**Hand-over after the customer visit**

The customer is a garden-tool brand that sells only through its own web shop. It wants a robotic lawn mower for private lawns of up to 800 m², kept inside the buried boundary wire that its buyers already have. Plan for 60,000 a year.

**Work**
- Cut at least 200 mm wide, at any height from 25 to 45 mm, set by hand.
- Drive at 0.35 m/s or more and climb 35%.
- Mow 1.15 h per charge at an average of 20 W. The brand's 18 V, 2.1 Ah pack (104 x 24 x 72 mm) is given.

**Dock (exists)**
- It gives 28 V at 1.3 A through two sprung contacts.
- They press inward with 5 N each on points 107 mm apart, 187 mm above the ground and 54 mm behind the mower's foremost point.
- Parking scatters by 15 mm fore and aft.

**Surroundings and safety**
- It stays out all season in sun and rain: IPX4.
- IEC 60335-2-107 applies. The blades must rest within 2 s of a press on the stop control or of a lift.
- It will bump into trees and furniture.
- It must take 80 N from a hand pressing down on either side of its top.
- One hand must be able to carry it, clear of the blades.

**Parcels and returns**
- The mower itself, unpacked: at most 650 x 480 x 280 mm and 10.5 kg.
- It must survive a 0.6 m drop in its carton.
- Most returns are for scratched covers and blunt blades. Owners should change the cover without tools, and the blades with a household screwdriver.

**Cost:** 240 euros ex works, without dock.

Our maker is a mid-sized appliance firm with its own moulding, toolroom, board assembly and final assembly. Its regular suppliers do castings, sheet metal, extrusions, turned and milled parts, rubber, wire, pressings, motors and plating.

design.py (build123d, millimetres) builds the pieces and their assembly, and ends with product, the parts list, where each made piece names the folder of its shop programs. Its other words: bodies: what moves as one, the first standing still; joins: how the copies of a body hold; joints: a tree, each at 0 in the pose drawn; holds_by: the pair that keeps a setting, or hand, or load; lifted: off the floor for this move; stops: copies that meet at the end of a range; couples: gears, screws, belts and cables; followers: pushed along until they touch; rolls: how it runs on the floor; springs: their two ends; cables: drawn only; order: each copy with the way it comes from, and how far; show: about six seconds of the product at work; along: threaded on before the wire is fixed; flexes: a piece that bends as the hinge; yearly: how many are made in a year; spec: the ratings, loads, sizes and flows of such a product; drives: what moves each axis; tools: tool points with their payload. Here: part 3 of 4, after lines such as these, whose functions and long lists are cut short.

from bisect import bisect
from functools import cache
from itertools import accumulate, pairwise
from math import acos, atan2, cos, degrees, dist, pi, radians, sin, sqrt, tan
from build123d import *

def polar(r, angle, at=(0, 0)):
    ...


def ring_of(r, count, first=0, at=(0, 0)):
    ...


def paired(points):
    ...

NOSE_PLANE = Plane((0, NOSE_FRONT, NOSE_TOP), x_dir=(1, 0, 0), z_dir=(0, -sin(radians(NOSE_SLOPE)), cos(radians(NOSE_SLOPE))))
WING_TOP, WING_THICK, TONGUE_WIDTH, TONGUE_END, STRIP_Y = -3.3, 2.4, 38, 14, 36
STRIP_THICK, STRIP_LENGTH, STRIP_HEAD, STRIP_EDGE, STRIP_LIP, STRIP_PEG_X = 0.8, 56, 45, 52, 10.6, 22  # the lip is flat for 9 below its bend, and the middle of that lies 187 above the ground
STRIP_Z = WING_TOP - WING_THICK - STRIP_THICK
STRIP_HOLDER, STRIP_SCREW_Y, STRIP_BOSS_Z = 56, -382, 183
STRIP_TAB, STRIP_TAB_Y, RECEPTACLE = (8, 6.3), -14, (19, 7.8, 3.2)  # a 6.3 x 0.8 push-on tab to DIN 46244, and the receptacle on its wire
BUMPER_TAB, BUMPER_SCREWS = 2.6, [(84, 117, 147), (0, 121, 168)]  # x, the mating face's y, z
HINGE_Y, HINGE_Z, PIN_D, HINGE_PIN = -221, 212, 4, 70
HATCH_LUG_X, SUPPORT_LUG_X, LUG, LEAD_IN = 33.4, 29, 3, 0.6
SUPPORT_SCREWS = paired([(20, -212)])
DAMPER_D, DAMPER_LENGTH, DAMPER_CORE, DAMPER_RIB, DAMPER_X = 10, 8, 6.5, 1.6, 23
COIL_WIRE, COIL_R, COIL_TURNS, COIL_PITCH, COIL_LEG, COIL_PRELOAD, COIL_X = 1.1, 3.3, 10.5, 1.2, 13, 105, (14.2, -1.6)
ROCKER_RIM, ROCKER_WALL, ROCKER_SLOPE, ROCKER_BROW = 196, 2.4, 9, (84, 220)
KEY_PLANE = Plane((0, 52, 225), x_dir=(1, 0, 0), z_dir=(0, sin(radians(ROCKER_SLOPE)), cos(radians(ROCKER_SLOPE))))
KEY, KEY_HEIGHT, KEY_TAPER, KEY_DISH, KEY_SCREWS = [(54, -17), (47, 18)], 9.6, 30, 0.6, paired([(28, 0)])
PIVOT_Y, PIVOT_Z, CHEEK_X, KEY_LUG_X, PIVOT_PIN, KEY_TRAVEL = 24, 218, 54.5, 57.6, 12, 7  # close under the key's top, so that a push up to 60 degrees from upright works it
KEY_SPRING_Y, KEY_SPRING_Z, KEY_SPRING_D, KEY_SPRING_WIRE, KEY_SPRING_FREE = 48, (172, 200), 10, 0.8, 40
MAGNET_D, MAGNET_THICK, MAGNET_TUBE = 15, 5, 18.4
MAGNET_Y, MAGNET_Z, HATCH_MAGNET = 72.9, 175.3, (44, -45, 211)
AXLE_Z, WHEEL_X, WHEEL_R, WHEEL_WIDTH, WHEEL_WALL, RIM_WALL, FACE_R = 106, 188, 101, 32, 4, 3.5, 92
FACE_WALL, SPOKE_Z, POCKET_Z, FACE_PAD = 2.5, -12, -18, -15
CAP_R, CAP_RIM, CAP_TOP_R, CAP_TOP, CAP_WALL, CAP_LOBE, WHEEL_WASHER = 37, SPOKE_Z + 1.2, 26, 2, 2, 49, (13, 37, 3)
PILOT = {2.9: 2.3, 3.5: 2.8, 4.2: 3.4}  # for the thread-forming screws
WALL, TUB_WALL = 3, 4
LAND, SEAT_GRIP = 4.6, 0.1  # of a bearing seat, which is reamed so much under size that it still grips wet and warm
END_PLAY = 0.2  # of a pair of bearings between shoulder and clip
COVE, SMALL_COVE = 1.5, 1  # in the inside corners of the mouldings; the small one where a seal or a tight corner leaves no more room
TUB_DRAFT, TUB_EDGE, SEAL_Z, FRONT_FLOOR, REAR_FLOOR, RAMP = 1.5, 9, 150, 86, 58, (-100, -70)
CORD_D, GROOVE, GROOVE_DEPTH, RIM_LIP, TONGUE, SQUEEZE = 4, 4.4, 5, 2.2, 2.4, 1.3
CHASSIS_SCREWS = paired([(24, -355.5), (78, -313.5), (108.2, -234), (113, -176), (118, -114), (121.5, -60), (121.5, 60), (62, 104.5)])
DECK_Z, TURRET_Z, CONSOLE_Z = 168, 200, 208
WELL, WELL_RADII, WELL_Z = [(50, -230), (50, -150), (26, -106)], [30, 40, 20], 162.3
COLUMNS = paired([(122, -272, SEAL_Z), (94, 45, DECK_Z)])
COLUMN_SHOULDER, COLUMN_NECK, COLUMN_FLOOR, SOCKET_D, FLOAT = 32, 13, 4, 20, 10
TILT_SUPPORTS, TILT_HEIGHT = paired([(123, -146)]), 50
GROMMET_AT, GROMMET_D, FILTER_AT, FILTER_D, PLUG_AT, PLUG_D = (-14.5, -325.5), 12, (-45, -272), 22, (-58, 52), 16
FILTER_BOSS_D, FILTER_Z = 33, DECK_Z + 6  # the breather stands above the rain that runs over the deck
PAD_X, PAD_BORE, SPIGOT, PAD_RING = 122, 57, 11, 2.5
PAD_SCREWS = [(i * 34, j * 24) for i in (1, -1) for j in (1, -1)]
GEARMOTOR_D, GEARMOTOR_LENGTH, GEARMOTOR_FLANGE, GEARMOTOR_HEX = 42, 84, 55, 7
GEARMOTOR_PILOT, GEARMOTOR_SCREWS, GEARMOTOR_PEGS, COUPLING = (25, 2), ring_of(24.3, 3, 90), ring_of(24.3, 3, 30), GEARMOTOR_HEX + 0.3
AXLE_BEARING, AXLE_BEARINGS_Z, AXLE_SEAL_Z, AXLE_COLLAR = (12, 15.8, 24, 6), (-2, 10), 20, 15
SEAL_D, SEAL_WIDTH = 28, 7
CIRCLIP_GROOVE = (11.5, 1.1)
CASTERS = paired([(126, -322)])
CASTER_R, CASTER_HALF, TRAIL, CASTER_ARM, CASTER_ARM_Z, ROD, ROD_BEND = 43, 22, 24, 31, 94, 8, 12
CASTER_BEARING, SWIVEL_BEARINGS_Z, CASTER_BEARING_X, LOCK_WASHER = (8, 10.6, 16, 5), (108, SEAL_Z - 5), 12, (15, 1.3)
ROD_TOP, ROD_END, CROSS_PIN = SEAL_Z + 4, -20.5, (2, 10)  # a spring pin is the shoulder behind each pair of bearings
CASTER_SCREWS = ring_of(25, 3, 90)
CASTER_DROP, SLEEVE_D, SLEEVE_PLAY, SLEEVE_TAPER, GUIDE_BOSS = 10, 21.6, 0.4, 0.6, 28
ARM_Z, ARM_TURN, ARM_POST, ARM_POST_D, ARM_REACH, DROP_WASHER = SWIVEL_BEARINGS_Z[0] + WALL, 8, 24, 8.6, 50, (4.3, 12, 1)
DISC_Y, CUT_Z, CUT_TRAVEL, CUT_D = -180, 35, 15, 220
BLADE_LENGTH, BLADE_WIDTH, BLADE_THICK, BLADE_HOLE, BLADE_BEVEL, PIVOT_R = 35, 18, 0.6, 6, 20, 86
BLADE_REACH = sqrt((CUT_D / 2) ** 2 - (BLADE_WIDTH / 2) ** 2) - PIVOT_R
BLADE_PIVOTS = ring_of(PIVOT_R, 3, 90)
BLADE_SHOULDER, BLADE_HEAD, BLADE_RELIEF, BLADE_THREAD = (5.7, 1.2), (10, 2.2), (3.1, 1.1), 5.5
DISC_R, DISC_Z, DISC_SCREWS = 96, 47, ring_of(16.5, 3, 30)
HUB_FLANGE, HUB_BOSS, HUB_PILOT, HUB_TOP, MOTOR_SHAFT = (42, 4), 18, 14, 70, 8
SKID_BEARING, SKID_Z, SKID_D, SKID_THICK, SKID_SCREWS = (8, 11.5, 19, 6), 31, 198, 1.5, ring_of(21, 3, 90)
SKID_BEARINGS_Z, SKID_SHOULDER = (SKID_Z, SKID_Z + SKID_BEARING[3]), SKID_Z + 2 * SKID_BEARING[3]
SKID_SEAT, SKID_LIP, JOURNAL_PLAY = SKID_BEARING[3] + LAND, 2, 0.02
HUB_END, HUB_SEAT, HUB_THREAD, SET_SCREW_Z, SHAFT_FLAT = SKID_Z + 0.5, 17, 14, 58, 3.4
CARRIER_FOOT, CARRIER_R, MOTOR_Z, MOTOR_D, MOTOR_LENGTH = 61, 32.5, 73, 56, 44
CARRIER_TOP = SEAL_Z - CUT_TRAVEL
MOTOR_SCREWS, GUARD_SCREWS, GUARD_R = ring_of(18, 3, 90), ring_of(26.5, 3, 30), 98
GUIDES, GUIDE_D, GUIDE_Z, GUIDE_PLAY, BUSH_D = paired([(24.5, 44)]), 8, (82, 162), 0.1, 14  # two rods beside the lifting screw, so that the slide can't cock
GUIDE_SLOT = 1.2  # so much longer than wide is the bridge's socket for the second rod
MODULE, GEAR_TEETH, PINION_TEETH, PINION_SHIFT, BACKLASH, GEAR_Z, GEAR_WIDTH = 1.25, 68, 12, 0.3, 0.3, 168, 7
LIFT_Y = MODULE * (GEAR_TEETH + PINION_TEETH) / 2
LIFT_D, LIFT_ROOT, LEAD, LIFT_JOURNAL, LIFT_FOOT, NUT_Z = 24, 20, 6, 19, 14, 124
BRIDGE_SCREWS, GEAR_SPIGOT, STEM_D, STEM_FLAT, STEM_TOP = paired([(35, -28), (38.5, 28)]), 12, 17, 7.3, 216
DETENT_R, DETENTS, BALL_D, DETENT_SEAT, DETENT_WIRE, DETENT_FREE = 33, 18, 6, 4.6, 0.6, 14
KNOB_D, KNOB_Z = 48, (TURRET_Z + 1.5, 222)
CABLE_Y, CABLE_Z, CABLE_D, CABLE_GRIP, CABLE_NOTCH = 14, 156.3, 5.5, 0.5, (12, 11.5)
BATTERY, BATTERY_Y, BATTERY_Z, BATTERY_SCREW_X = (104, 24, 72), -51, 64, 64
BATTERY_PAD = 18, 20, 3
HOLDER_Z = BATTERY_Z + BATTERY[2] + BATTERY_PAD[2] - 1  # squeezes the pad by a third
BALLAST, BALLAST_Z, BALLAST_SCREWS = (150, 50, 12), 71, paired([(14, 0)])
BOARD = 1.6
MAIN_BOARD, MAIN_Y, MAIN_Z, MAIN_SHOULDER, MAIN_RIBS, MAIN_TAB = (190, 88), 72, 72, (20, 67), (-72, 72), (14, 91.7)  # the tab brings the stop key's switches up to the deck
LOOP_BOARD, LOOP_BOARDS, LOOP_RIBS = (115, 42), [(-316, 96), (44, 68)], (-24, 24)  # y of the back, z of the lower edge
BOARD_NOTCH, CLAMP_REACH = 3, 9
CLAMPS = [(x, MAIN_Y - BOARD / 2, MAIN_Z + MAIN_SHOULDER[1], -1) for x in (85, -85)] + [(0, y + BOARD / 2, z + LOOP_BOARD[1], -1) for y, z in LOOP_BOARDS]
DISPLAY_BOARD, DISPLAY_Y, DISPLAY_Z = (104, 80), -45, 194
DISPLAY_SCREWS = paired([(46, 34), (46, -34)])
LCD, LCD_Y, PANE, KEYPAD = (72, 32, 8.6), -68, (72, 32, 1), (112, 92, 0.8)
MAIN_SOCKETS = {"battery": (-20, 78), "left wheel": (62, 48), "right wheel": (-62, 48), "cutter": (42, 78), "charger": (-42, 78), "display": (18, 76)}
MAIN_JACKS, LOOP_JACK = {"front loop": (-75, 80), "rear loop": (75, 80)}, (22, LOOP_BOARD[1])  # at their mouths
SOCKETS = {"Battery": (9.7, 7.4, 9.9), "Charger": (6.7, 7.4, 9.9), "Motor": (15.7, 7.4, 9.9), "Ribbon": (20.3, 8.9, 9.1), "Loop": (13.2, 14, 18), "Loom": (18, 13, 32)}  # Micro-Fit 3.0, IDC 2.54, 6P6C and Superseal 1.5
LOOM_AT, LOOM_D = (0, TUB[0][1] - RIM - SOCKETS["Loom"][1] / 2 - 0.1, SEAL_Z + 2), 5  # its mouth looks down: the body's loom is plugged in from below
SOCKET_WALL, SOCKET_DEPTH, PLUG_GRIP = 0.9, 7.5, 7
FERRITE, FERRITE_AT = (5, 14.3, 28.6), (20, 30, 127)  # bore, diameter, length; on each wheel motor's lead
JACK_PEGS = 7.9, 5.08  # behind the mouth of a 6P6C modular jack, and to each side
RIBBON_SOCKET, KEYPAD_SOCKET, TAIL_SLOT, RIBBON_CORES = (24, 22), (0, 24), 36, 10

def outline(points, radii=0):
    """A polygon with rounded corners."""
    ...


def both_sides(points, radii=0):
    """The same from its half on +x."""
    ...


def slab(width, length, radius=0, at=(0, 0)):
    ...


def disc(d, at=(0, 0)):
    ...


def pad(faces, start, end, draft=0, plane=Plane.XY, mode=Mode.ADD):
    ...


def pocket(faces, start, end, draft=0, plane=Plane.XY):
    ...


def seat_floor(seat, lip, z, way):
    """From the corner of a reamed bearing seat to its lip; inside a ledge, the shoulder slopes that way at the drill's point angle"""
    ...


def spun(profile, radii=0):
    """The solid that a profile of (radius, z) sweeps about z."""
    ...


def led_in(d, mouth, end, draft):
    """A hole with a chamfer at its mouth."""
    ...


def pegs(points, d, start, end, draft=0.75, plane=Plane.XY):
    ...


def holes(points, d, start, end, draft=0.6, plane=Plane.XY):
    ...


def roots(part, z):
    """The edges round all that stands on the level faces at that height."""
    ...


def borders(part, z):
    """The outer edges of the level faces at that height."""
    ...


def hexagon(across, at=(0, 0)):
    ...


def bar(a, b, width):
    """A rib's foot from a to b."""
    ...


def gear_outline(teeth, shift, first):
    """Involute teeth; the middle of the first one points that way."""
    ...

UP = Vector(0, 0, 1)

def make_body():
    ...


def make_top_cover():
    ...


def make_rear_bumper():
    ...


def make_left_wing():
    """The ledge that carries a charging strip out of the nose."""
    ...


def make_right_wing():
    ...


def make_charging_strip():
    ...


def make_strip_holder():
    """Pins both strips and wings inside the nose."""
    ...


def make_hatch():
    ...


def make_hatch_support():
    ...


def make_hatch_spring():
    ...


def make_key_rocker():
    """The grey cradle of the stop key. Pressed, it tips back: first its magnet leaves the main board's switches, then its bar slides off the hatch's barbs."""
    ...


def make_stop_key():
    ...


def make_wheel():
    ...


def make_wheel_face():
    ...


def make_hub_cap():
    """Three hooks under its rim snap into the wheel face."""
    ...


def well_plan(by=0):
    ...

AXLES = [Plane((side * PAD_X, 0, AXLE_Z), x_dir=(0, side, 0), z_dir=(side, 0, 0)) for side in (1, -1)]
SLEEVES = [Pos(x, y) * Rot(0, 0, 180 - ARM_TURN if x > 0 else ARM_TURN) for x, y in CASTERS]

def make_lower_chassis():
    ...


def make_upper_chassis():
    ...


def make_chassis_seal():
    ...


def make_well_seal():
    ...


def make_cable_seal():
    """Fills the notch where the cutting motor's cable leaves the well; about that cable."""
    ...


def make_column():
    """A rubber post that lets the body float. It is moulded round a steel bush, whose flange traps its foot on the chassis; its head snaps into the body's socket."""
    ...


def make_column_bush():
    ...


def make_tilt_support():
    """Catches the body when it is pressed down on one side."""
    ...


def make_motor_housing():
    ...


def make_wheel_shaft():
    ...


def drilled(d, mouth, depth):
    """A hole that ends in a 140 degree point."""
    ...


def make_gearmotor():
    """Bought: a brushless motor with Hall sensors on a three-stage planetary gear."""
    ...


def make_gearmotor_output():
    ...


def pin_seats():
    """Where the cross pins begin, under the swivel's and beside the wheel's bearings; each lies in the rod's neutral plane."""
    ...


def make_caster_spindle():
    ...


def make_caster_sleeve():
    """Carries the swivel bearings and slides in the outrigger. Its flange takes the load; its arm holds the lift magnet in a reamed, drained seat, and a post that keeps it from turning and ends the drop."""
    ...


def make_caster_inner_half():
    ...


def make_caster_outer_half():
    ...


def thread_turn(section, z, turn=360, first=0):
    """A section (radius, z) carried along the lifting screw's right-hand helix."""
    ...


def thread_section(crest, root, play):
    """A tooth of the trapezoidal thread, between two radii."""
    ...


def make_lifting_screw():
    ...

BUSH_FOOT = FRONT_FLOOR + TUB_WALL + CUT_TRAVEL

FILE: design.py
def make_motor_carrier():
    floor, (round_guide, slotted) = CARRIER_FOOT + WALL, GUIDES
    with BuildPart() as carrier:
        pegs([(0, 0)], 2 * CARRIER_R, CARRIER_TOP, CARRIER_FOOT)
        # A reamed bush on one rod and a slotted one on the other, and the arm with the nut
        pad([disc(BUSH_D, round_guide), slab(BUSH_D + 1.6, BUSH_D, BUSH_D / 2 - 0.5, slotted)], CARRIER_TOP, BUSH_FOOT, 0.5)
        pad([bar(polar(30.5, degrees(atan2(y, x))), (x, y), 3) for x, y in GUIDES], CARRIER_TOP, BUSH_FOOT + 1, 0.5)
        pad([bar((x / 2, (y + LIFT_Y) / 2), (x, y), 2.6) for x, y in GUIDES], CARRIER_TOP, NUT_Z - 7, 0.5)
        pad([bar((x, 29.5), (x, LIFT_Y - 10.5), 2.6) for x in (9.5, -9.5)], CARRIER_TOP, NUT_Z - 8, 0.5)
        pegs([(0, LIFT_Y)], LIFT_D + 6.4, CARRIER_TOP, NUT_Z - 8)
        holes([(0, 0)], 2 * (CARRIER_R - WALL), CARRIER_TOP, floor, 0.75)
        fillet(borders(carrier, floor), COVE)
        add(Pos(0, LIFT_Y) * spun([(0, NUT_Z - 8), (LIFT_D / 2 + 0.45, NUT_Z - 8), (LIFT_D / 2 + 0.3, NUT_Z - LEAD / 4), (LIFT_D / 2 + 0.5, CARRIER_TOP), (0, CARRIER_TOP)]), mode=Mode.SUBTRACT)
        add([Pos(0, LIFT_Y) * thread_turn(thread_section(LIFT_ROOT / 2 + 0.25, LIFT_D / 2 + 1, 0.12), NUT_Z + LEAD * first / 360, 70, first) for first in (-125, 55)])
        holes([round_guide], GUIDE_D + GUIDE_PLAY, CARRIER_TOP, BUSH_FOOT, 0)
        pocket(slab(GUIDE_D + 1.8, GUIDE_D + 0.25, GUIDE_D / 2 - 0.5, slotted), BUSH_FOOT, CARRIER_TOP, -0.5)
        pegs(MOTOR_SCREWS, 12.6, floor - 1, MOTOR_Z)
        fillet(roots(carrier, floor), COVE)
        pegs(GUARD_SCREWS, 7.4, floor - 1, MOTOR_Z - 0.5)
        holes(MOTOR_SCREWS, 8.4, CARRIER_FOOT, MOTOR_Z - WALL)
        holes(MOTOR_SCREWS, 4.5, MOTOR_Z - WALL, MOTOR_Z)
        holes(GUARD_SCREWS, PILOT[3.5], CARRIER_FOOT, MOTOR_Z)
        holes([(0, 0)], HUB_BOSS + 2, CARRIER_FOOT, floor)
    return carrier.part

def make_bridge():
    """Spans the well: it carries the gear, the tops of lifting screw and guide rods and the detent, and stops the carrier."""
    top, (round_guide, slotted) = SEAL_Z + WALL, GUIDES
    slot = lambda width: slab(width + GUIDE_SLOT, width, width / 2 - 0.5, slotted)
    with BuildPart() as bridge:
        pad(Pos(0, -DISC_Y) * well_plan(-4.8), SEAL_Z, top, 1)
        add(spun([(0, top), (8.8, top), (8.5, GEAR_Z), (GEAR_SPIGOT / 2, GEAR_Z), (GEAR_SPIGOT / 2 - 0.1, GEAR_Z + 9.5), (GEAR_SPIGOT / 2 - 0.6, GEAR_Z + 10), (0, GEAR_Z + 10)]))
        pegs([(0, LIFT_Y)], LIFT_JOURNAL + 5.4, top, top + 5)
        # A round socket on one rod and a slotted one on the other, which takes up the scatter of their distance
        pad([disc(BUSH_D - 0.6, round_guide), slot(BUSH_D - 0.6)], top, GUIDE_Z[1] + 2.8, 0.75)
        add(Pos(*round_guide) * led_in(GUIDE_D + 0.3, SEAL_Z, GUIDE_Z[1] + 0.3, 0.6), mode=Mode.SUBTRACT)
        pocket(slot(GUIDE_D + 0.3), SEAL_Z, GUIDE_Z[1] + 0.3, 0.6)
        pocket(slot(GUIDE_D + 0.3 + 2 * LEAD_IN), SEAL_Z, SEAL_Z + LEAD_IN + 0.1, 45)
        pegs([(-DETENT_R, 0)], BALL_D + 5, top, GEAR_Z - 0.8)
        add(spun([(0, SEAL_Z), (6.2, SEAL_Z), (6, GEAR_Z - 2.6), (3.6, GEAR_Z - 2.6), (3.4, GEAR_Z + 7.5), (0, GEAR_Z + 7.5)]), mode=Mode.SUBTRACT)
        holes([(0, LIFT_Y)], LIFT_JOURNAL + 0.35, SEAL_Z, top + 5)
        holes([(-DETENT_R, 0)], BALL_D + 0.4, GEAR_Z, top)
        holes(BRIDGE_SCREWS, 4.6, top, SEAL_Z)
        pocket(slab(50, 17, 5, (35, CABLE_Y)), SEAL_Z, top)
    return bridge.part


def stem_outline(by=0):
    return (disc(STEM_D - 1 + 2 * by) & slab(30, 2 * (STEM_FLAT - 1 + by) + 15, 0, (0, -7.5))).faces()[0]


def make_height_gear():
    web, shoulder = GEAR_Z + 2.6, GEAR_Z + 22
    with BuildPart() as gear:
        pad(gear_outline(GEAR_TEETH, -PINION_SHIFT, 90), GEAR_Z, GEAR_Z + GEAR_WIDTH)
        holes([(0, 0)], MODULE * GEAR_TEETH - 9, GEAR_Z + GEAR_WIDTH, web, 1)
        add(spun([(0, web), (STEM_D / 2 + 0.3, web), (STEM_D / 2 - 0.1, KNOB_Z[0] + 0.5), (0, KNOB_Z[0] + 0.5)]))
        pad([bar(polar(8, angle), polar(11.5, angle), 2) for angle in (0, 90, 180, 270)], web, shoulder, 0.5)
        pad(stem_outline(), KNOB_Z[0] + 0.5, STEM_TOP, 0.75)
        add(spun([(0, GEAR_Z), (GEAR_SPIGOT / 2 + 0.15, GEAR_Z), (GEAR_SPIGOT / 2 - 0.15, KNOB_Z[0] - 2), (4.3, KNOB_Z[0] - 2), (4.1, STEM_TOP), (0, STEM_TOP)]), mode=Mode.SUBTRACT)
        holes(ring_of(DETENT_R, DETENTS), DETENT_SEAT, GEAR_Z, web, 0)
    return gear.part


def knob_outline(depth=0):
    return outline([polar(KNOB_D / 2 - depth + (0.8 if k % 3 else -2.6), 90 + 22.5 + 15 * k) for k in range(24)], [3 if k % 3 else 6 for k in range(24)])


def make_height_knob():
    foot, top = KNOB_Z
    with BuildPart() as knob:
        pad(knob_outline(), foot, top, 1.5)
        fillet(knob.edges().group_by(Axis.Z)[-1], 1.5)
        pocket(knob_outline(2.4), foot, top - 2.4, 1.5)
        pegs([(0, 0)], STEM_D + 4, top - 1, foot + 0.5)
        fillet(borders(knob, top - 2.4) + roots(knob, top - 2.4), COVE)
        pocket(stem_outline(-0.045), foot + 0.5, top - 2.4, 0.75)
        pad(slab(2, 14, 0.8, (0, 13)), top, top + 1, 5)  # the pointer
    return knob.part


# Cutting disc


def make_cutting_motor():
    """Bought: a sealed brushless motor with Hall sensors and a lip seal on its shaft."""
    r, top = MOTOR_D / 2, MOTOR_Z + MOTOR_LENGTH
    with BuildPart() as case:
        add(spun([(4.1, MOTOR_Z), (r, MOTOR_Z), (r, top - 6), (r - 1, top - 6), (r - 1, top), (0, top), (0, MOTOR_Z + 30), (4.1, MOTOR_Z + 30)], [0, 1, 0, 0, 2, 0, 0, 0]))
        holes(MOTOR_SCREWS, 4, MOTOR_Z, MOTOR_Z + 8, 0)
    return case.part


def make_cutting_motor_shaft():
    with BuildPart() as shaft:
        add(spun([(0, HUB_TOP - 15), (MOTOR_SHAFT / 2 - 0.5, HUB_TOP - 15), (MOTOR_SHAFT / 2 - 0.01, HUB_TOP - 14.5), (MOTOR_SHAFT / 2 - 0.01, MOTOR_Z + 30), (0, MOTOR_Z + 30)]))
        pocket(slab(MOTOR_SHAFT, 2, 0, (0, SHAFT_FLAT + 1)), SET_SCREW_Z - 2.1, SET_SCREW_Z + 2.1)
    return shaft.part


def hub_profile():
    """Radius and z from the bearings' end to the flange, and from the flange to the motor's end."""
    r, step, flange = (SKID_BEARING[0] - JOURNAL_PLAY) / 2, DISC_Z - 1, DISC_Z + WALL
    low = [(r - 0.4, HUB_END), (r, HUB_END + 0.4), (r, SKID_SHOULDER), (5.5, SKID_SHOULDER), (5.5, step), (HUB_PILOT / 2 - 0.5, step), (HUB_PILOT / 2, step + 0.5), (HUB_PILOT / 2, flange), (HUB_FLANGE[0] / 2, flange)]
    return low, [(HUB_FLANGE[0] / 2, flange + HUB_FLANGE[1]), (HUB_BOSS / 2, flange + HUB_FLANGE[1]), (HUB_BOSS / 2, HUB_TOP - 0.5), (HUB_BOSS / 2 - 0.5, HUB_TOP)]


def make_disc_hub():
    low, high = hub_profile()
    with BuildPart() as hub:
        add(spun([(0, low[0][1]), *low, *high, (0, HUB_TOP)]))
        add([drilled(MOTOR_SHAFT, HUB_TOP, HUB_TOP - HUB_SEAT), drilled(4, HUB_END, HUB_END + HUB_THREAD)], mode=Mode.SUBTRACT)
        holes(DISC_SCREWS, 4, DISC_Z, HUB_TOP, 0)
        holes([(0, SET_SCREW_Z)], 4, -HUB_BOSS, 0, 0, Plane.XZ)
    return hub.part


def make_guard():
    top = CARRIER_FOOT
    with BuildPart() as guard:
        add(spun([(HUB_FLANGE[0] / 2 + 0.6, top), (40, top), (GUARD_R, top - 9), (GUARD_R + 0.2, top - 14), (GUARD_R - 2.1, top - 14), (GUARD_R - 2.3, top - 11.2), (39.8, top - 2.5), (HUB_FLANGE[0] / 2 + 0.6, top - 2.5)], [0, 20, 3, 0, 0, 1, 18, 0]))
        holes(GUARD_SCREWS, 3.9, top, top - 2.5)
    return guard.part


def make_cutting_disc():
    rim = CUT_Z + BLADE_SHOULDER[1]
    with BuildPart() as cutter:
        add(spun([(HUB_PILOT / 2 + 0.05, DISC_Z), (32, DISC_Z), (72, rim), (DISC_R, rim), (DISC_R - 0.1, rim + 6), (DISC_R - 2.4, rim + 6), (DISC_R - 2.6, rim + WALL), (72.4, rim + WALL), (32.4, DISC_Z + WALL), (HUB_PILOT / 2 + 0.05, DISC_Z + WALL)], [0, 10, 13, 0, 0, 0, 0, 10, 13, 0]))
        pegs(BLADE_PIVOTS, 10.6, rim + 1, rim + 9)
        holes(BLADE_PIVOTS, 5, rim, rim + 7.2, 0)
        holes(DISC_SCREWS, 4.5, DISC_Z, DISC_Z + WALL)
    return cutter.part


def blade_outline():
    heel, half = BLADE_REACH - BLADE_LENGTH, BLADE_WIDTH / 2
    return [(half - 4, heel), (half, heel + 8), (half, BLADE_REACH)]


def make_blade():
    """About its pivot; both long edges are ground."""
    half, run = BLADE_WIDTH / 2, BLADE_THICK / tan(radians(BLADE_BEVEL))
    with BuildPart() as blade:
        pad(both_sides(blade_outline(), [1, 0, 0]), 0, BLADE_THICK)
        pad(both_sides([(half, 0), (half - run, BLADE_THICK)]), -30, 30, plane=Plane.XZ, mode=Mode.INTERSECT)
        pocket(disc(BLADE_HOLE), 0, BLADE_THICK)
    return blade.part


def blade_screw_profile(shank):
    (d, height), (head, thick) = BLADE_SHOULDER, BLADE_HEAD
    return [(0, -thick), (head / 2 - 1, -thick), (head / 2, -thick + 1), (head / 2, 0), (d / 2, 0), (d / 2, height), (shank / 2, height), (shank / 2, height + BLADE_THREAD), (0, height + BLADE_THREAD)]


def make_blade_screw():
    with BuildPart() as screw:
        add(spun(blade_screw_profile(BLADE_RELIEF[0])))
        pegs([(0, 0)], 4, BLADE_SHOULDER[1] + BLADE_RELIEF[1], BLADE_SHOULDER[1] + BLADE_THREAD, 0)
        pocket(slab(12, 1.2), -BLADE_HEAD[1], -BLADE_HEAD[1] + 1.1)
    return screw.part


def make_bearing_housing():
    """Both bearings go in from below, up to its lip; the cover shuts them in."""
    seat, top = SKID_BEARING[2] / 2 - SEAT_GRIP / 2, SKID_SHOULDER + SKID_LIP
    bore = [(8.1, top), *seat_floor(seat, 8.1, SKID_SHOULDER, 1)[::-1], (seat, SKID_SHOULDER - SKID_SEAT), (seat + 0.4, SKID_Z)]
    with BuildPart() as housing:
        add(spun([(27, SKID_Z), (27, SKID_Z + WALL), (12.3, SKID_Z + WALL), (12, top), *bore]))
        pegs(SKID_SCREWS, 7.4, SKID_Z + 1, SKID_Z + 10)
        holes(SKID_SCREWS, PILOT[3.5], SKID_Z, SKID_Z + 10)
    return housing.part


def skid_holes():
    """Centre, screw holes, and the holes through which the blade screws are reached."""
    return [(20.5, (0, 0)), *((3.9, spot) for spot in SKID_SCREWS), *((12, spot) for spot in BLADE_PIVOTS)]


def make_skid_plate():
    with BuildPart() as plate:
        pad(disc(SKID_D), 0, SKID_THICK)
        pocket([disc(d, spot) for d, spot in skid_holes()], 0, SKID_THICK)
    return plate.part


def make_bearing_cover():
    """Its inner ring centres the skid plate; the groove takes an O-ring."""
    top = SKID_Z - SKID_THICK
    section = [(0, top - 5.5), (10.5, top - 5.5), (12, top - WALL), (27, top - WALL), (27, top), (15.7, top), (15.7, top - 1.5), (12.9, top - 1.5), (12.9, top), (10.1, top), (10.1, SKID_Z - 0.1), (8.2, SKID_Z - 0.1), (8, top - 3.2), (0, top - 3.2)]
    with BuildPart() as cover:
        add(spun(section, [0, 2, 0, 1, *[0] * 10]))
        holes(SKID_SCREWS, 3.9, top - WALL, top)
    return cover.part


# Battery, ballast and boards


def make_battery():
    """Bought: five 18650 cells in a case, with protection and thermistor."""
    with BuildPart() as pack:
        pad(slab(*BATTERY[:2], 3), 0, BATTERY[2])
        fillet(pack.edges().group_by(Axis.Z)[-1], 1.5)
    return pack.part


def make_battery_holder():
    with BuildPart() as holder:
        pad(slab(2 * BATTERY_SCREW_X + 14, BATTERY[1] + 6.4, 8), 0, WALL, 1)
        pad([slab(80, 2.2, 0, (0, side * (BATTERY[1] / 2 + 1.3))) for side in (1, -1)], 0, -10, 1)
        pad([slab(2 * BATTERY_SCREW_X - 14, 2, 0, (0, y)) for y in (8, -8)], WALL, WALL + 6, 1)
        pocket([slab(30, 9, 4, (x, 0)) for x in (25, -25)], 0, WALL)
        holes(paired([(BATTERY_SCREW_X, 0)]), 4.6, WALL, 0)
    return holder.part


def make_battery_pad():
    with BuildPart() as foam:
        pad(slab(*BATTERY_PAD[:2]), 0, -BATTERY_PAD[2])
    return foam.part


def make_ballast():
    with BuildPart() as weight:
        pad(slab(*BALLAST[:2]), 0, BALLAST[2])
        pocket([disc(5, spot) for spot in BALLAST_SCREWS], 0, BALLAST[2])
    return weight.part


def make_board_clamp():
    """Screwed to its post, it straddles a board's edge."""
    with BuildPart() as clamp:
        pad(slab(12, CLAMP_REACH + 10, 2, (0, (CLAMP_REACH - 2) / 2)), 0, WALL, 1)
        pad([slab(8, 1.8, 0, (0, CLAMP_REACH + side * (BOARD / 2 + 1))) for side in (1, -1)], 0, -3, 1)
        holes([(0, 0)], 4.6, WALL, 0)
    return clamp.part


def notched(ribs):
    return [p for x in ribs for p in ((x - 1.6, 0), (x - 1.6, BOARD_NOTCH), (x + 1.6, BOARD_NOTCH), (x + 1.6, 0))]


def main_board_outline():
    (width, height), (step, shoulder) = MAIN_BOARD, MAIN_SHOULDER
    right = [(width / 2, 0), (width / 2, shoulder), (width / 2 - step, shoulder), (width / 2 - step, height), (MAIN_TAB[0] / 2, height), (MAIN_TAB[0] / 2, MAIN_TAB[1])]
    return notched(MAIN_RIBS) + right + [(-x, y) for x, y in right[::-1]]


def loop_board_outline():
    width, height = LOOP_BOARD
    return notched(LOOP_RIBS) + [(width / 2, 0), (width / 2, height), (-width / 2, height), (-width / 2, 0)]


def display_board_outline():
    return [(i * DISPLAY_BOARD[0] / 2, j * DISPLAY_BOARD[1] / 2) for i, j in ((-1, -1), (1, -1), (1, 1), (-1, 1))]


def bare_board(corners, spots):
    """With the holes for its screws, or for the pegs of its jacks."""
    with BuildPart() as board:
        pad(outline(corners, 1), 0, BOARD)
        pocket([disc(3.2, spot) for spot in spots], 0, BOARD)
    return board.part


def make_main_board():
    return bare_board(main_board_outline(), paired([(MAIN_JACKS["rear loop"][0] - JACK_PEGS[0], MAIN_JACKS["rear loop"][1] + side * JACK_PEGS[1]) for side in (1, -1)]))


def make_loop_board():
    return bare_board(loop_board_outline(), [(LOOP_JACK[0] + side * JACK_PEGS[1], LOOP_JACK[1] - JACK_PEGS[0]) for side in (1, -1)])


def make_display_board():
    return bare_board(display_board_outline(), DISPLAY_SCREWS)


def make_display():
    with BuildPart() as display:
        pad(slab(*LCD[:2], 1), 0, LCD[2])
    return display.part


def make_display_pane():
    with BuildPart() as pane:
        pad(slab(*PANE[:2], 3), 0, PANE[2])
    return pane.part


def make_keypad():
    """Bought: a membrane with a window and embossed keys."""
    with BuildPart() as keypad:
        pad(slab(*KEYPAD[:2], 6), 0, KEYPAD[2])
        pocket(slab(PANE[0] - 6, PANE[1] - 6, 2, (0, LCD_Y - DISPLAY_Y)), 0, KEYPAD[2])
        pad([slab(18, 12, 4, (x, y)) for x in (-36, -12, 12, 36) for y in (8, 26)], KEYPAD[2], KEYPAD[2] + 0.6, 30)
        pad(disc(12, (-46, LCD_Y - DISPLAY_Y)), KEYPAD[2], KEYPAD[2] + 0.6, 30)  # on and off
    return keypad.part


# Standard parts


def turned(profile):
    with BuildPart() as part:
        add(spun(profile))
    return part.part


def tube(bore, d, length):
    return turned([(bore / 2, 0), (d / 2, 0), (d / 2, length), (bore / 2, length)])


def tapping_screw(d, length):
    head, height = 1.9 * d, 0.83 * d
    with BuildPart() as screw:
        add(spun([(0, -length), (0.1 * d, -length), (d / 2, 0.8 * d - length), (d / 2, 0), (head / 2, 0), (head / 2, 0.55 * height), (0.33 * head, height), (0, height)]))
        pocket(hexagon(0.75 * d), height, 0.35 * height)
    return screw.part


def button_screw(length):
    with BuildPart() as screw:
        add(spun([(0, -length), (1.55, -length), (2, 0.5 - length), (2, 0), (3.8, 0), (3.8, 0.35), (3.2, 1.2), (1.6, 2.2), (0, 2.2)]))
        pocket(hexagon(2.5), 2.2, 0.9)
    return screw.part


def make_set_screw():
    with BuildPart() as screw:
        add(spun([(0, -5), (1.5, -5), (2, -4.5), (2, 0), (0, 0)]))
        pocket(hexagon(2), 0, -2)
    return screw.part


def inner_ring(bearing):
    return tube(bearing[0], bearing[1], bearing[3])


def outer_ring(bearing):
    bore, track, d, width = bearing
    edge = d / 2 - (d - bore) / 6
    return turned([(edge, 0), (d / 2, 0), (d / 2, width), (edge, width), (edge, width - 0.3), (track / 2 + 0.05, width - 0.3), (track / 2 + 0.05, 0.3), (edge, 0.3)])


def o_ring(bore, cord_d):
    with BuildPart() as ring:
        Torus((bore + cord_d) / 2, cord_d / 2)
    return ring.part


def dowel(d, length, tip):
    return turned([(0, 0), (d / 2 - tip, 0), (d / 2, tip), (d / 2, length - tip), (d / 2 - tip, length), (0, length)])


def make_hinge_pin():
    """Bought: its head ends the press, and its taper finds the bores; the knurl under the head is drawn smooth"""
    r = PIN_D / 2
    return turned([(0, -1), (r + 1.5, -1), (r + 1.5, 0), (r, 0), (r, HINGE_PIN - 2), (r - 0.9, HINGE_PIN), (0, HINGE_PIN)])


def make_receptacle():
    """Bought: crimped on a charging wire; its mouth is at x = 0, and its rolled sides grip the tab."""
    length, width, height = RECEPTACLE
    with BuildPart() as receptacle:
        pad(slab(width, height, 1), 0, -STRIP_TAB[0] - 0.5, plane=Plane.YZ)
        pad(disc(height - 0.2), -STRIP_TAB[0], -length, plane=Plane.YZ)
        pocket(slab(STRIP_TAB[1] + 0.2, STRIP_THICK - 0.04), 0, 0.3 - STRIP_TAB[0], plane=Plane.YZ)
        pocket(disc(2), 7 - length, -length, plane=Plane.YZ)
    return receptacle.part


def make_wheel_nut():
    with BuildPart() as nut:
        pad(hexagon(18), 0, 6)
        add(spun([(6, 0), (9, 0), (10.4, 1.1), (10.4, 4.9), (9, 6), (6, 6)]), mode=Mode.INTERSECT)
    return nut.part


def make_circlip():
    """DIN 471, 12 x 1."""
    with BuildPart() as clip:
        pad([disc(14.4, (0, 0.35)), slab(10.1, 5, 0, (0, -6.5))], 0, 1)
        pad(disc(18.1), 0, 1, mode=Mode.INTERSECT)
        pocket([disc(CIRCLIP_GROOVE[0]), slab(3.3, 8, 0, (0, -8)), disc(1.7, (3.35, -6.5)), disc(1.7, (-3.35, -6.5))], 0, 1)
    return clip.part


def make_cross_pin():
    d, length = CROSS_PIN
    with BuildPart() as pin:
        pad(disc(d + 0.04), 0, length)
        pocket([disc(d - 0.8), slab(d, 0.3, 0, (d / 2, 0))], 0, length)
    return pin.part


def make_shaft_seal():
    """Bought: its open side faces the bearings."""
    r, outer = AXLE_COLLAR / 2, SEAL_D / 2
    return turned([(r, 2), (r + 1.6, 0.4), (r + 2.6, 0.8), (r + 2.1, 5), (outer - 1.5, 5), (outer - 1.5, 0), (outer, 0), (outer, SEAL_WIDTH), (r + 1.5, SEAL_WIDTH), (r + 1.4, 5)])


def make_lock_washer():
    """Its toothed cone bears on a bearing's inner ring only."""
    d, height = LOCK_WASHER
    return turned([(ROD / 2 - 0.04, 0), (5.2, 0), (d / 2, height - 0.5), (d / 2, height), (5.2, 0.5), (ROD / 2 - 0.04, 0.5)])


def make_grommet():
    r, bore = GROMMET_D / 2, (LOOM_D - CABLE_GRIP) / 2
    return turned([(bore, -TUB_WALL - 1.5), (r + 1, -TUB_WALL - 1.5), (r + 1, -TUB_WALL), (r, -TUB_WALL), (r, 0), (r + 2.5, 0), (r + 2.5, 1.5), (bore, 2.5)])


def make_service_plug():
    r = PLUG_D / 2
    return turned([(0, -1.8), (r + 3, -1.8), (r + 3, 0), (r, 0), (r, TUB_WALL), (r + 0.8, TUB_WALL), (r - 0.8, TUB_WALL + 3), (r - 2.5, TUB_WALL + 3), (r - 2.5, 0), (0, 0)])


def make_detent_ball():
    with BuildPart() as ball:
        Sphere(BALL_D / 2)
    return ball.part


BALL_Z = GEAR_Z - sqrt(BALL_D**2 - DETENT_SEAT**2) / 2
DETENT_LENGTH = BALL_Z - 2.2 - SEAL_Z - WALL


def make_detent_spring():
    return tube(BALL_D - 0.4 - 2 * DETENT_WIRE, BALL_D - 0.4, DETENT_LENGTH)


def make_key_spring():
    return tube(KEY_SPRING_D - 2 * KEY_SPRING_WIRE, KEY_SPRING_D, KEY_SPRING_Z[1] - KEY_SPRING_Z[0])


def make_damper():
    """Bought: a flanged barrel damper, keyed by a rib, whose core the hinge pin turns."""
    bore, r = DAMPER_CORE / 2 + 0.05, DAMPER_D / 2
    with BuildPart() as barrel:
        add(spun([(bore, 0), (r, 0), (r, DAMPER_LENGTH), (r + 0.7, DAMPER_LENGTH), (r + 0.7, DAMPER_LENGTH + 0.6), (bore, DAMPER_LENGTH + 0.6)]))
        pad(slab(DAMPER_RIB, DAMPER_RIB, 0, (0, -r)), 0, DAMPER_LENGTH)
    return barrel.part


def make_damper_core():
    bore = PIN_D / 2 - 0.04
    return turned([(bore + LEAD_IN, 0), (DAMPER_CORE / 2, 0), (DAMPER_CORE / 2, DAMPER_LENGTH), (bore, DAMPER_LENGTH), (bore, LEAD_IN)])


def make_magnet():
    return tube(0, MAGNET_D, MAGNET_THICK)


def make_insert():
    return turned([(2, -6), (2.5, -6), (2.5, 0), (2, 0)])


def socket_shell(kind):
    """Bought: a socket; the ramp on one side keys the plug and takes its latch."""
    width, depth, top = SOCKETS[kind]
    with BuildPart() as shell:
        pad(slab(width, depth), 0, top)
        pocket(slab(width - 2 * SOCKET_WALL, depth - 2 * SOCKET_WALL), top - SOCKET_DEPTH, top)
        pad(outline([(depth / 2, top - 3), (depth / 2 + 0.7, top - 3), (depth / 2, top - 1)]), -1.5, 1.5, plane=Plane.YZ)
        if kind == "Loom":
            for z in (0, LOOM_AT[2] - SEAL_Z + GROOVE_DEPTH + 2.6):  # two collars hold it endwise in its hooks
                pad(slab(width + 4, depth), z, z + 1.9)
            pocket(disc(LOOM_D), 0, 6)
    return shell.part


def plug_shell(kind):
    """Bought: the latching plug on a lead, as it sits in its socket."""
    width, depth, top = SOCKETS[kind]
    side, back, play = depth / 2, top + PLUG_GRIP, 2 * SOCKET_WALL + 0.2
    latch = [(side - 0.2, back), (side + 1.6, back), (side + 1.6, top - 5), (side + 0.9, top - 5), (side + 0.2, top - 3.1), (side + 0.8, top - 3.1), (side + 0.8, back - 2), (side - 0.2, back - 2)]
    with BuildPart() as shell:
        pad(slab(width - play, depth - play), top - SOCKET_DEPTH + 0.2, top)
        pad(slab(width, depth), top, back)
        pad(outline(latch), -1.7, 1.7, plane=Plane.YZ)
        pocket(slab(width - 1.4, 5.8), back - 3, back)
    return shell.part


def make_breather():
    """Bought: a self-adhesive PTFE membrane."""
    return tube(0, FILTER_D, 0.4)


# Where the pieces stand

HERE, FLIP = Pos(0, 0, 0), Rot(180, 0, 0)
DRIVES = [axle.location for axle in AXLES]
WHEELS = [drive * Pos(0, 0, WHEEL_X - PAD_X) for drive in DRIVES]
SWIVELS = [Pos(x, y) for x, y in CASTERS]
ROLLERS = [Plane((x, y + TRAIL, CASTER_R), x_dir=(0, 1, 0), z_dir=(1, 0, 0)).location for x, y in CASTERS]
CUTTER = Pos(0, DISC_Y)
BLADES = [CUTTER * Pos(x, y, CUT_Z) * Rot(0, 0, degrees(atan2(-x, y))) for x, y in BLADE_PIVOTS]
NOSE, KEY_SEAT = NOSE_PLANE.location, KEY_PLANE.offset(-KEY_DISH).location
HINGE = Plane((0, HINGE_Y, HINGE_Z), x_dir=(0, 1, 0), z_dir=(1, 0, 0)).location
MAIN_PLANE = Plane((0, MAIN_Y, MAIN_Z), x_dir=(1, 0, 0), z_dir=(0, -1, 0))
LOOP_PLANES = [Plane((0, y, z), x_dir=(-1, 0, 0), z_dir=(0, 1, 0)) for y, z in LOOP_BOARDS]
DISPLAY_PLANE = Plane((0, DISPLAY_Y, DISPLAY_Z))
ON_MAIN = {name: MAIN_PLANE.location * Pos(*spot, BOARD) for name, spot in MAIN_SOCKETS.items()}


def jack(board, mouth, way):
    """A modular jack lies on its board, its mouth that way."""
    _, depth, length = SOCKETS["Loop"]
    return board.location * Plane((*mouth, BOARD + depth / 2), x_dir=(-way[1], way[0], 0), z_dir=(*way, 0)).offset(-length).location


CONNECTORS = {
    "Battery": [ON_MAIN["battery"]],
    "Charger": [ON_MAIN["charger"]],
    "Motor": [ON_MAIN[name] for name in ("left wheel", "right wheel", "cutter")],
    "Ribbon": [ON_MAIN["display"], DISPLAY_PLANE.location * Pos(*RIBBON_SOCKET) * FLIP],
    "Loop": [jack(MAIN_PLANE, (x, y), (x / abs(x), 0)) for x, y in MAIN_JACKS.values()] + [jack(plane, LOOP_JACK, (0, 1)) for plane in LOOP_PLANES],
    "Loom": [Pos(*LOOM_AT) * FLIP],
}
STRIPS = [NOSE * Pos(0, STRIP_Y, STRIP_Z) * Rot(0, 0, angle) for angle in (0, 180)]
RECEPTACLES = [place * Pos(TONGUE_END - 0.5, STRIP_TAB_Y, STRIP_THICK / 2) for place in STRIPS]
COIL_LENGTH = COIL_TURNS * COIL_PITCH
COVER_SCREW_Z = SKID_Z - SKID_THICK - WALL

if __name__ == "__main__":
    screw_16, screw_13, screw_22 = (tapping_screw(4.2, length) for length in (16, 13, 22))
    small_screw, fine_screw, short_screw, button = tapping_screw(3.5, 13), tapping_screw(2.9, 13), tapping_screw(2.9, 9.5), button_screw(8)
    axle_inner, axle_outer, caster_inner, caster_outer, skid_inner, skid_outer = (ring(size) for size in (AXLE_BEARING, CASTER_BEARING, SKID_BEARING) for ring in (inner_ring, outer_ring))
    wheel, wheel_face, hub_cap, wheel_nut, wheel_washer = make_wheel(), make_wheel_face(), make_hub_cap(), make_wheel_nut(), tube(*WHEEL_WASHER)
    housing, shaft, gearmotor, output, circlip, shaft_seal, pad_ring = make_motor_housing(), make_wheel_shaft(), make_gearmotor(), make_gearmotor_output(), make_circlip(), make_shaft_seal(), o_ring(56, PAD_RING)
    spindle, inner_half, outer_half, lock_washer = make_caster_spindle(), make_caster_inner_half(), make_caster_outer_half(), make_lock_washer()
    column, tilt_support, clamp, loop_board = make_column(), make_tilt_support(), make_board_clamp(), make_loop_board()
    blade, blade_screw, insert, strip, hatch_spring, key_pin = make_blade(), make_blade_screw(), make_insert(), make_charging_strip(), make_hatch_spring(), dowel(PIN_D, PIVOT_PIN, 0.6)
    sockets, plugs = ({kind: shell(kind) for kind in SOCKETS} for shell in (socket_shell, plug_shell))
    column_bush, cross_pin, ferrite, race = make_column_bush(), make_cross_pin(), tube(*FERRITE), CASTER_BEARING[3]
    sleeve, magnet, drop_washer, guide_rod, receptacle = make_caster_sleeve(), make_magnet(), tube(*DROP_WASHER), dowel(GUIDE_D, GUIDE_Z[1] - GUIDE_Z[0], 0.8), make_receptacle()
    assembly = Compound(children=[
        HERE * make_lower_chassis(),  # Lower chassis-1
        HERE * make_upper_chassis(),  # Upper chassis-1
        *[Pos(x, y, SEAL_Z + WALL) * screw_16 for x, y in CHASSIS_SCREWS],  # Chassis screw
        Pos(0, 0, SEAL_Z - GROOVE_DEPTH + CORD_D / 2 - SQUEEZE / 2) * make_chassis_seal(),  # Chassis seal-1
        Pos(0, 0, (WELL_Z + DECK_Z - WALL) / 2) * make_well_seal(),  # Well seal-1
        Plane((WELL[0][0], DISC_Y + CABLE_Y, CABLE_Z), x_dir=(0, 1, 0), z_dir=(1, 0, 0)).location * make_cable_seal(),  # Cable seal-1
        Pos(*GROMMET_AT, FRONT_FLOOR) * FLIP * make_grommet(),  # Grommet-1
        Pos(*FILTER_AT, FILTER_Z - WALL) * FLIP * make_breather(),  # Breather-1
        Pos(*PLUG_AT, REAR_FLOOR) * make_service_plug(),  # Service plug-1
        *[Pos(*spot) * column for spot in COLUMNS],  # Column
        *[Pos(*spot) * column_bush for spot in COLUMNS],  # Column bush
        *[Pos(x, y, z + COLUMN_FLOOR) * screw_16 for x, y, z in COLUMNS],  # Column screw
        *[Pos(x, y, SEAL_Z) * tilt_support for x, y in TILT_SUPPORTS],  # Tilt support
        *[Pos(x, y, SEAL_Z + WALL) * screw_16 for x, y in TILT_SUPPORTS],  # Tilt support screw
        Pos(0, 0, BALLAST_Z) * make_ballast(),  # Ballast-1
        *[Pos(x, y, BALLAST_Z + BALLAST[2]) * screw_22 for x, y in BALLAST_SCREWS],  # Ballast screw
        Pos(0, BATTERY_Y, BATTERY_Z) * make_battery(),  # Battery-1

        Pos(0, BATTERY_Y, HOLDER_Z) * make_battery_holder(),  # Battery holder-1
        Pos(0, BATTERY_Y, HOLDER_Z) * make_battery_pad(),  # Battery pad-1
        *[Pos(x, BATTERY_Y, HOLDER_Z + WALL) * screw_16 for x in (BATTERY_SCREW_X, -BATTERY_SCREW_X)],  # Battery screw
        MAIN_PLANE.location * make_main_board(),  # Main board-1
        *[plane.location * loop_board for plane in LOOP_PLANES],  # Loop board
        *[Pos(x, y + way * CLAMP_REACH, z) * clamp for x, y, z, way in CLAMPS],  # Board clamp
        *[Pos(x, y + way * CLAMP_REACH, z + WALL) * screw_16 for x, y, z, way in CLAMPS],  # Clamp screw
        DISPLAY_PLANE.location * make_display_board(),  # Display board-1
        *[DISPLAY_PLANE.location * Pos(*spot) * FLIP * short_screw for spot in DISPLAY_SCREWS],  # Display screw
        *[place * sockets["Battery"] for place in CONNECTORS["Battery"]],  # Battery socket
        *[place * plugs["Battery"] for place in CONNECTORS["Battery"]],  # Battery plug
        *[place * sockets["Charger"] for place in CONNECTORS["Charger"]],  # Charger socket
        *[place * plugs["Charger"] for place in CONNECTORS["Charger"]],  # Charger plug
        *[place * sockets["Motor"] for place in CONNECTORS["Motor"]],  # Motor socket
        *[place * plugs["Motor"] for place in CONNECTORS["Motor"]],  # Motor plug
        *[place * sockets["Ribbon"] for place in CONNECTORS["Ribbon"]],  # Ribbon socket
        *[place * plugs["Ribbon"] for place in CONNECTORS["Ribbon"]],  # Ribbon plug
        *[place * sockets["Loop"] for place in CONNECTORS["Loop"]],  # Loop socket
        *[place * plugs["Loop"] for place in CONNECTORS["Loop"]],  # Loop plug
        CONNECTORS["Loom"][0] * sockets["Loom"],  # Loom socket-1
        CONNECTORS["Loom"][0] * plugs["Loom"],  # Loom plug-1
        *[Plane(spot, z_dir=(spot[0], 0, 0)).location * ferrite for spot in paired([FERRITE_AT])],  # Ferrite sleeve
        Pos(0, LCD_Y, DISPLAY_Z + BOARD) * make_display(),  # Display-1
        Pos(0, LCD_Y, CONSOLE_Z - PANE[2]) * make_display_pane(),  # Display pane-1
        Pos(0, DISPLAY_Y, CONSOLE_Z) * make_keypad(),  # Keypad-1
        *[drive * housing for drive in DRIVES],  # Motor housing
        *[drive * Pos(x, y, WALL) * screw_13 for drive in DRIVES for x, y in PAD_SCREWS],  # Housing screw
        *[drive * Pos(0, 0, -1.8) * pad_ring for drive in DRIVES],  # Housing O-ring
        *[drive * gearmotor for drive in DRIVES],  # Gearmotor
        *[drive * output for drive in DRIVES],  # Gearmotor output
        *[drive * Pos(x, y, -SPIGOT - 3) * FLIP * fine_screw for drive in DRIVES for x, y in GEARMOTOR_SCREWS],  # Gearmotor screw
        *[drive * shaft for drive in DRIVES],  # Wheel shaft
        *[drive * Pos(0, 0, z) * axle_inner for drive in DRIVES for z in AXLE_BEARINGS_Z],  # Axle bearing inner ring
        *[drive * Pos(0, 0, z) * axle_outer for drive in DRIVES for z in AXLE_BEARINGS_Z],  # Axle bearing outer ring
        *[drive * Pos(0, 0, AXLE_BEARINGS_Z[0] - END_PLAY - 1) * circlip for drive in DRIVES],  # Circlip
        *[drive * Pos(0, 0, AXLE_SEAL_Z) * shaft_seal for drive in DRIVES],  # Shaft seal
        *[place * wheel for place in WHEELS],  # Wheel
        *[place * wheel_face for place in WHEELS],  # Wheel face
        *[place * Pos(0, 0, FACE_PAD) * wheel_washer for place in WHEELS],  # Wheel washer
        *[place * Pos(0, 0, FACE_PAD + WHEEL_WASHER[2]) * wheel_nut for place in WHEELS],  # Wheel nut
        *[place * hub_cap for place in WHEELS],  # Hub cap
        *[place * sleeve for place in SLEEVES],  # Caster sleeve
        *[place * Pos(ARM_REACH, 0, ARM_Z) * magnet for place in SLEEVES],  # Lift magnet
        *[place * Pos(ARM_POST, 0, SEAL_Z + CASTER_DROP) * drop_washer for place in SLEEVES],  # Sleeve washer
        *[place * Pos(ARM_POST, 0, SEAL_Z + CASTER_DROP + DROP_WASHER[2]) * screw_13 for place in SLEEVES],  # Sleeve screw
        *[place * spindle for place in SWIVELS],  # Caster spindle
        *[place * Pos(0, 0, z) * caster_inner for place in SWIVELS for z in SWIVEL_BEARINGS_Z],  # Swivel bearing inner ring
        *[place * Pos(0, 0, z) * caster_outer for place in SWIVELS for z in SWIVEL_BEARINGS_Z],  # Swivel bearing outer ring
        *[place * pin_seats()[0].location * cross_pin for place in SWIVELS],  # Swivel cross pin
        *[place * Pos(0, 0, SEAL_Z) * lock_washer for place in SWIVELS],  # Swivel lock washer
        *[place * inner_half for place in ROLLERS],  # Caster inner half
        *[place * FLIP * Rot(0, 0, 180) * outer_half for place in ROLLERS],  # Caster outer half
        *[place * Pos(x, y, -2.6) * FLIP * small_screw for place in ROLLERS for x, y in CASTER_SCREWS],  # Caster screw
        *[place * Pos(0, 0, z) * caster_inner for place in ROLLERS for z in (CASTER_BEARING_X, -CASTER_BEARING_X - race)],  # Caster bearing inner ring
        *[place * Pos(0, 0, z) * caster_outer for place in ROLLERS for z in (CASTER_BEARING_X, -CASTER_BEARING_X - race)],  # Caster bearing outer ring
        *[place * pin_seats()[1].location * cross_pin for place in SWIVELS],  # Caster cross pin
        *[place * FLIP * Pos(0, 0, CASTER_BEARING_X + race) * lock_washer for place in ROLLERS],  # Caster lock washer
        *[CUTTER * Pos(x, y, GUIDE_Z[0]) * guide_rod for x, y in GUIDES],  # Guide rod
        CUTTER * make_motor_carrier(),  # Motor carrier-1
        CUTTER * Pos(0, LIFT_Y) * make_lifting_screw(),  # Lifting screw-1
        CUTTER * make_bridge(),  # Bridge-1
        *[CUTTER * Pos(x, y, SEAL_Z + WALL) * screw_16 for x, y in BRIDGE_SCREWS],  # Bridge screw
        CUTTER * Pos(-DETENT_R, 0, SEAL_Z + WALL) * make_detent_spring(),  # Detent spring-1
        CUTTER * Pos(-DETENT_R, 0, BALL_Z) * make_detent_ball(),  # Detent ball-1
        CUTTER * make_height_gear(),  # Height gear-1
        CUTTER * make_height_knob(),  # Height knob-1
        CUTTER * make_cutting_motor(),  # Cutting motor-1
        CUTTER * make_cutting_motor_shaft(),  # Cutting motor shaft-1
        *[CUTTER * Pos(x, y, MOTOR_Z - WALL) * FLIP * button for x, y in MOTOR_SCREWS],  # Motor screw
        CUTTER * make_disc_hub(),  # Disc hub-1
        CUTTER * Pos(0, SHAFT_FLAT + 5, SET_SCREW_Z) * Rot(-90, 0, 0) * make_set_screw(),  # Hub set screw-1
        CUTTER * make_guard(),  # Guard-1
        *[CUTTER * Pos(x, y, CARRIER_FOOT - 2.5) * FLIP * small_screw for x, y in GUARD_SCREWS],  # Guard screw
        CUTTER * make_cutting_disc(),  # Cutting disc-1
        *[CUTTER * Pos(x, y, DISC_Z) * FLIP * button for x, y in DISC_SCREWS],  # Disc screw
        *[place * Pos(0, 0, BLADE_SHOULDER[1]) * FLIP * insert for place in BLADES],  # Blade insert
        *[place * blade for place in BLADES],  # Blade
        *[place * blade_screw for place in BLADES],  # Blade screw
        CUTTER * make_bearing_housing(),  # Bearing housing-1
        *[CUTTER * Pos(0, 0, z) * skid_inner for z in SKID_BEARINGS_Z],  # Skid bearing inner ring
        *[CUTTER * Pos(0, 0, z) * skid_outer for z in SKID_BEARINGS_Z],  # Skid bearing outer ring
        CUTTER * Pos(0, 0, SKID_Z - DROP_WASHER[2]) * drop_washer,  # Centre washer-1
        CUTTER * Pos(0, 0, SKID_Z - DROP_WASHER[2]) * FLIP * button_screw(10),  # Centre screw-1
        CUTTER * Pos(0, 0, SKID_Z - SKID_THICK) * make_skid_plate(),  # Skid plate-1
        CUTTER * Pos(0, 0, SKID_Z - SKID_THICK - 0.75) * o_ring(26, 2),  # Cover O-ring-1
        CUTTER * make_bearing_cover(),  # Bearing cover-1
        *[CUTTER * Pos(x, y, COVER_SCREW_Z) * FLIP * small_screw for x, y in SKID_SCREWS],  # Cover screw
        HERE * make_hatch(),  # Hatch-1
        Pos(*HATCH_MAGNET) * magnet,  # Hatch magnet-1
        HERE * make_hatch_support(),  # Hatch support-1
        *[Pos(x, y, TURRET_Z + WALL) * screw_13 for x, y in SUPPORT_SCREWS],  # Support screw
        HINGE * Pos(0, 0, -HATCH_LUG_X - LUG / 2 - 0.1) * make_hinge_pin(),  # Hinge pin-1
        HINGE * Pos(0, 0, DAMPER_X) * make_damper(),  # Damper-1
        HINGE * Pos(0, 0, DAMPER_X) * make_damper_core(),  # Damper core-1
        *[Pos(x, HINGE_Y, HINGE_Z) * hatch_spring for x in COIL_X],  # Hatch spring
        HERE * make_key_rocker(),  # Key rocker-1
        KEY_SEAT * make_stop_key(),  # Stop key-1
        *[KEY_SEAT * Pos(x, y, KEY_DISH - ROCKER_WALL) * FLIP * short_screw for x, y in KEY_SCREWS],  # Key screw
        *[Pos(x - PIVOT_PIN / 2, PIVOT_Y, PIVOT_Z) * Rot(0, 90, 0) * key_pin for x in (KEY_LUG_X + 0.4, -KEY_LUG_X - 0.4)],  # Key pin
        Pos(0, KEY_SPRING_Y, KEY_SPRING_Z[0]) * make_key_spring(),  # Key spring-1
        Pos(0, MAGNET_Y, MAGNET_Z) * magnet,  # Stop magnet-1
        HERE * make_body(),  # Body-1
        HERE * make_top_cover(),  # Top cover-1
        HERE * make_rear_bumper(),  # Rear bumper-1
        *[Pos(x, y - BUMPER_TAB, z) * Rot(90, 0, 0) * screw_13 for x, y, z in paired(BUMPER_SCREWS)],  # Bumper screw
        NOSE * make_left_wing(),  # Left wing-1
        NOSE * make_right_wing(),  # Right wing-1
        *[place * strip for place in STRIPS],  # Charging strip
        *[place * receptacle for place in RECEPTACLES],  # Strip receptacle
        NOSE * make_strip_holder(),  # Strip holder-1
        Pos(0, STRIP_SCREW_Y, STRIP_BOSS_Z - 2.4) * FLIP * small_screw,  # Holder screw-1
    ])


def of(name, *numbers):
    return [f"{name}-{k}" for k in numbers]


def all_of(name, count):
    return of(name, *range(1, count + 1))


def ones(*names):
    return [f"{name}-1" for name in names]


def bearings(name, *numbers):
    return of(f"{name} bearing inner ring", *numbers) + of(f"{name} bearing outer ring", *numbers)


def put(names, way=None, travel=0, **more):
    return {"put": names, **({"from": list(way), "travel": travel} if way else {}), **more}


def made(material, finish, *names, **more):
    return {name: {"folder": name.lower().replace(" ", "_"), "material": material, "finish": finish, **more} for name in names}


def bought(what, *names, **more):
    return {name: {"bought": what, **more} for name in names}


def sealed_bearing(name, number, sizes, grams):
    what = f"ball bearing {number}-2RS, {sizes[0]} x {sizes[2]} x {sizes[3]}"
    return {f"{name} bearing {ring} ring": {"bought": what, "material": "bearing steel 100Cr6", "finish": "steel", "grams": round(grams * share, 1)} for ring, share in (("inner", 0.3), ("outer", 0.7))}


def connector(kind, what, grams):
    return {f"{kind} {half}": {"bought": f"{name} {what}", "material": "PA6", "finish": finish, "grams": grams} for half, name, finish in (("socket", "socket", "black plastic"), ("plug", "latching cable plug", "white plastic"))}


def hinge(name, on, moves, at, axis, **more):
    return {"name": name, "type": "hinge", "on": on, "moves": moves, "at": list(at), "axis": list(axis), **more}


def cable(d, finish, *points):
    """Each point: the body that holds it, where, and which way the cable runs there."""
    return {"d": d, "finish": finish, "through": [[body, [round(v, 1) for v in at], list(way)] for body, at, way in points]}


def run(*points):
    return [("chassis", at, way) for at, way in points]


def plugged(kind, number=1, aside=0, way=-1):
    """Where a lead enters its plug, or (way 1) leaves it."""
    frame = Plane(CONNECTORS[kind][number - 1])
    return "chassis", frame.from_local_coords((aside, 0, SOCKETS[kind][2] + PLUG_GRIP - 2.5)), [round(v, 3) for v in frame.z_dir * way]


def loop_cable(k, *points):
    return cable(3, "grey plastic", plugged("Loop", k + 2, way=1), *run(*points), plugged("Loop", k))


def wheel_cable(side, k):
    tail, (x, y, z) = PAD_X - SPIGOT - GEARMOTOR_LENGTH, FERRITE_AT
    sleeve = [((side * end, y, z), (side, 0, 0)) for end in (x, x + FERRITE[2])]
    return cable(4.5, "black rubber", *run(((side * tail, 0, AXLE_Z), (-side, 0, 0)), ((side * 7, 14, 116), (0, 1, 0.7)), *sleeve, ((side * 62, 48, 120), BEHIND)), plugged("Motor", k))


def ribbon_core(aside):
    """The ribbon is 250 long and lies in a fold over the battery, so that the upper chassis lifts 200 while it is plugged."""
    x = RIBBON_SOCKET[0] - aside
    fold = [((x, -23, 170), BELOW), ((x, -33, 160), AHEAD), ((x, -91, 160), AHEAD), ((x, -95.5, 155.5), BELOW), ((x, -91, 151), BEHIND), ((x, -20, 151), BEHIND), ((x - 6, 45, 148), BEHIND)]
    return cable(1, "grey plastic", plugged("Ribbon", 2, -aside, 1), *run(*fold), plugged("Ribbon", 1, -aside))


def charging_wire(k, finish, *points):
    """From its strip's receptacle to the loom's plug, in a hanging loop that takes up the body's float and lets the plug come out below the hem."""
    frame, side = Plane(RECEPTACLES[k - 1]), 3 - 2 * k
    crimp = [("body", frame.from_local_coords((x - RECEPTACLE[0], 0, 0)), (-side, 0, 0)) for x in (6, 0)]
    turn = "body", frame.from_local_coords((-RECEPTACLE[0] - 6.5, 0, -6.5)), BELOW
    return cable(2, finish, *crimp, turn, *points, *run(((-side * 3, -374, 78), BEHIND), ((-side * 3, LOOM_AT[1], 96), ABOVE)), plugged("Loom", 1, -side * 3))


def charging_cable():
    """Two cores in one round sheath, on which the grommet in the tub's floor seals."""
    (x, y), start = GROMMET_AT, Vector(LOOM_AT)
    outside = [(start - UP * 5, ABOVE), (start, ABOVE), (start + (-12, -10, 15.5), (-1.2, -1, 0)), (start + (-24, -20, 0), BELOW), ((-21, -358, 100), BELOW), ((-21, -358, 83), BELOW), ((-18, -342, 66), (0.2, 1, 0)), ((x, y, FRONT_FLOOR - 3), ABOVE)]
    inside = [((x, y, 128), ABOVE), ((x + 5, y + 23, 151), BEHIND), ((-30, -268, 152), (-1, 1, 0)), ((-62, -225, 154), BEHIND), ((-63, -100, 156), BEHIND), ((-42, 45, 150), BEHIND)]
    return cable(LOOM_D, "black rubber", *run(*outside, *inside), plugged("Charger"))
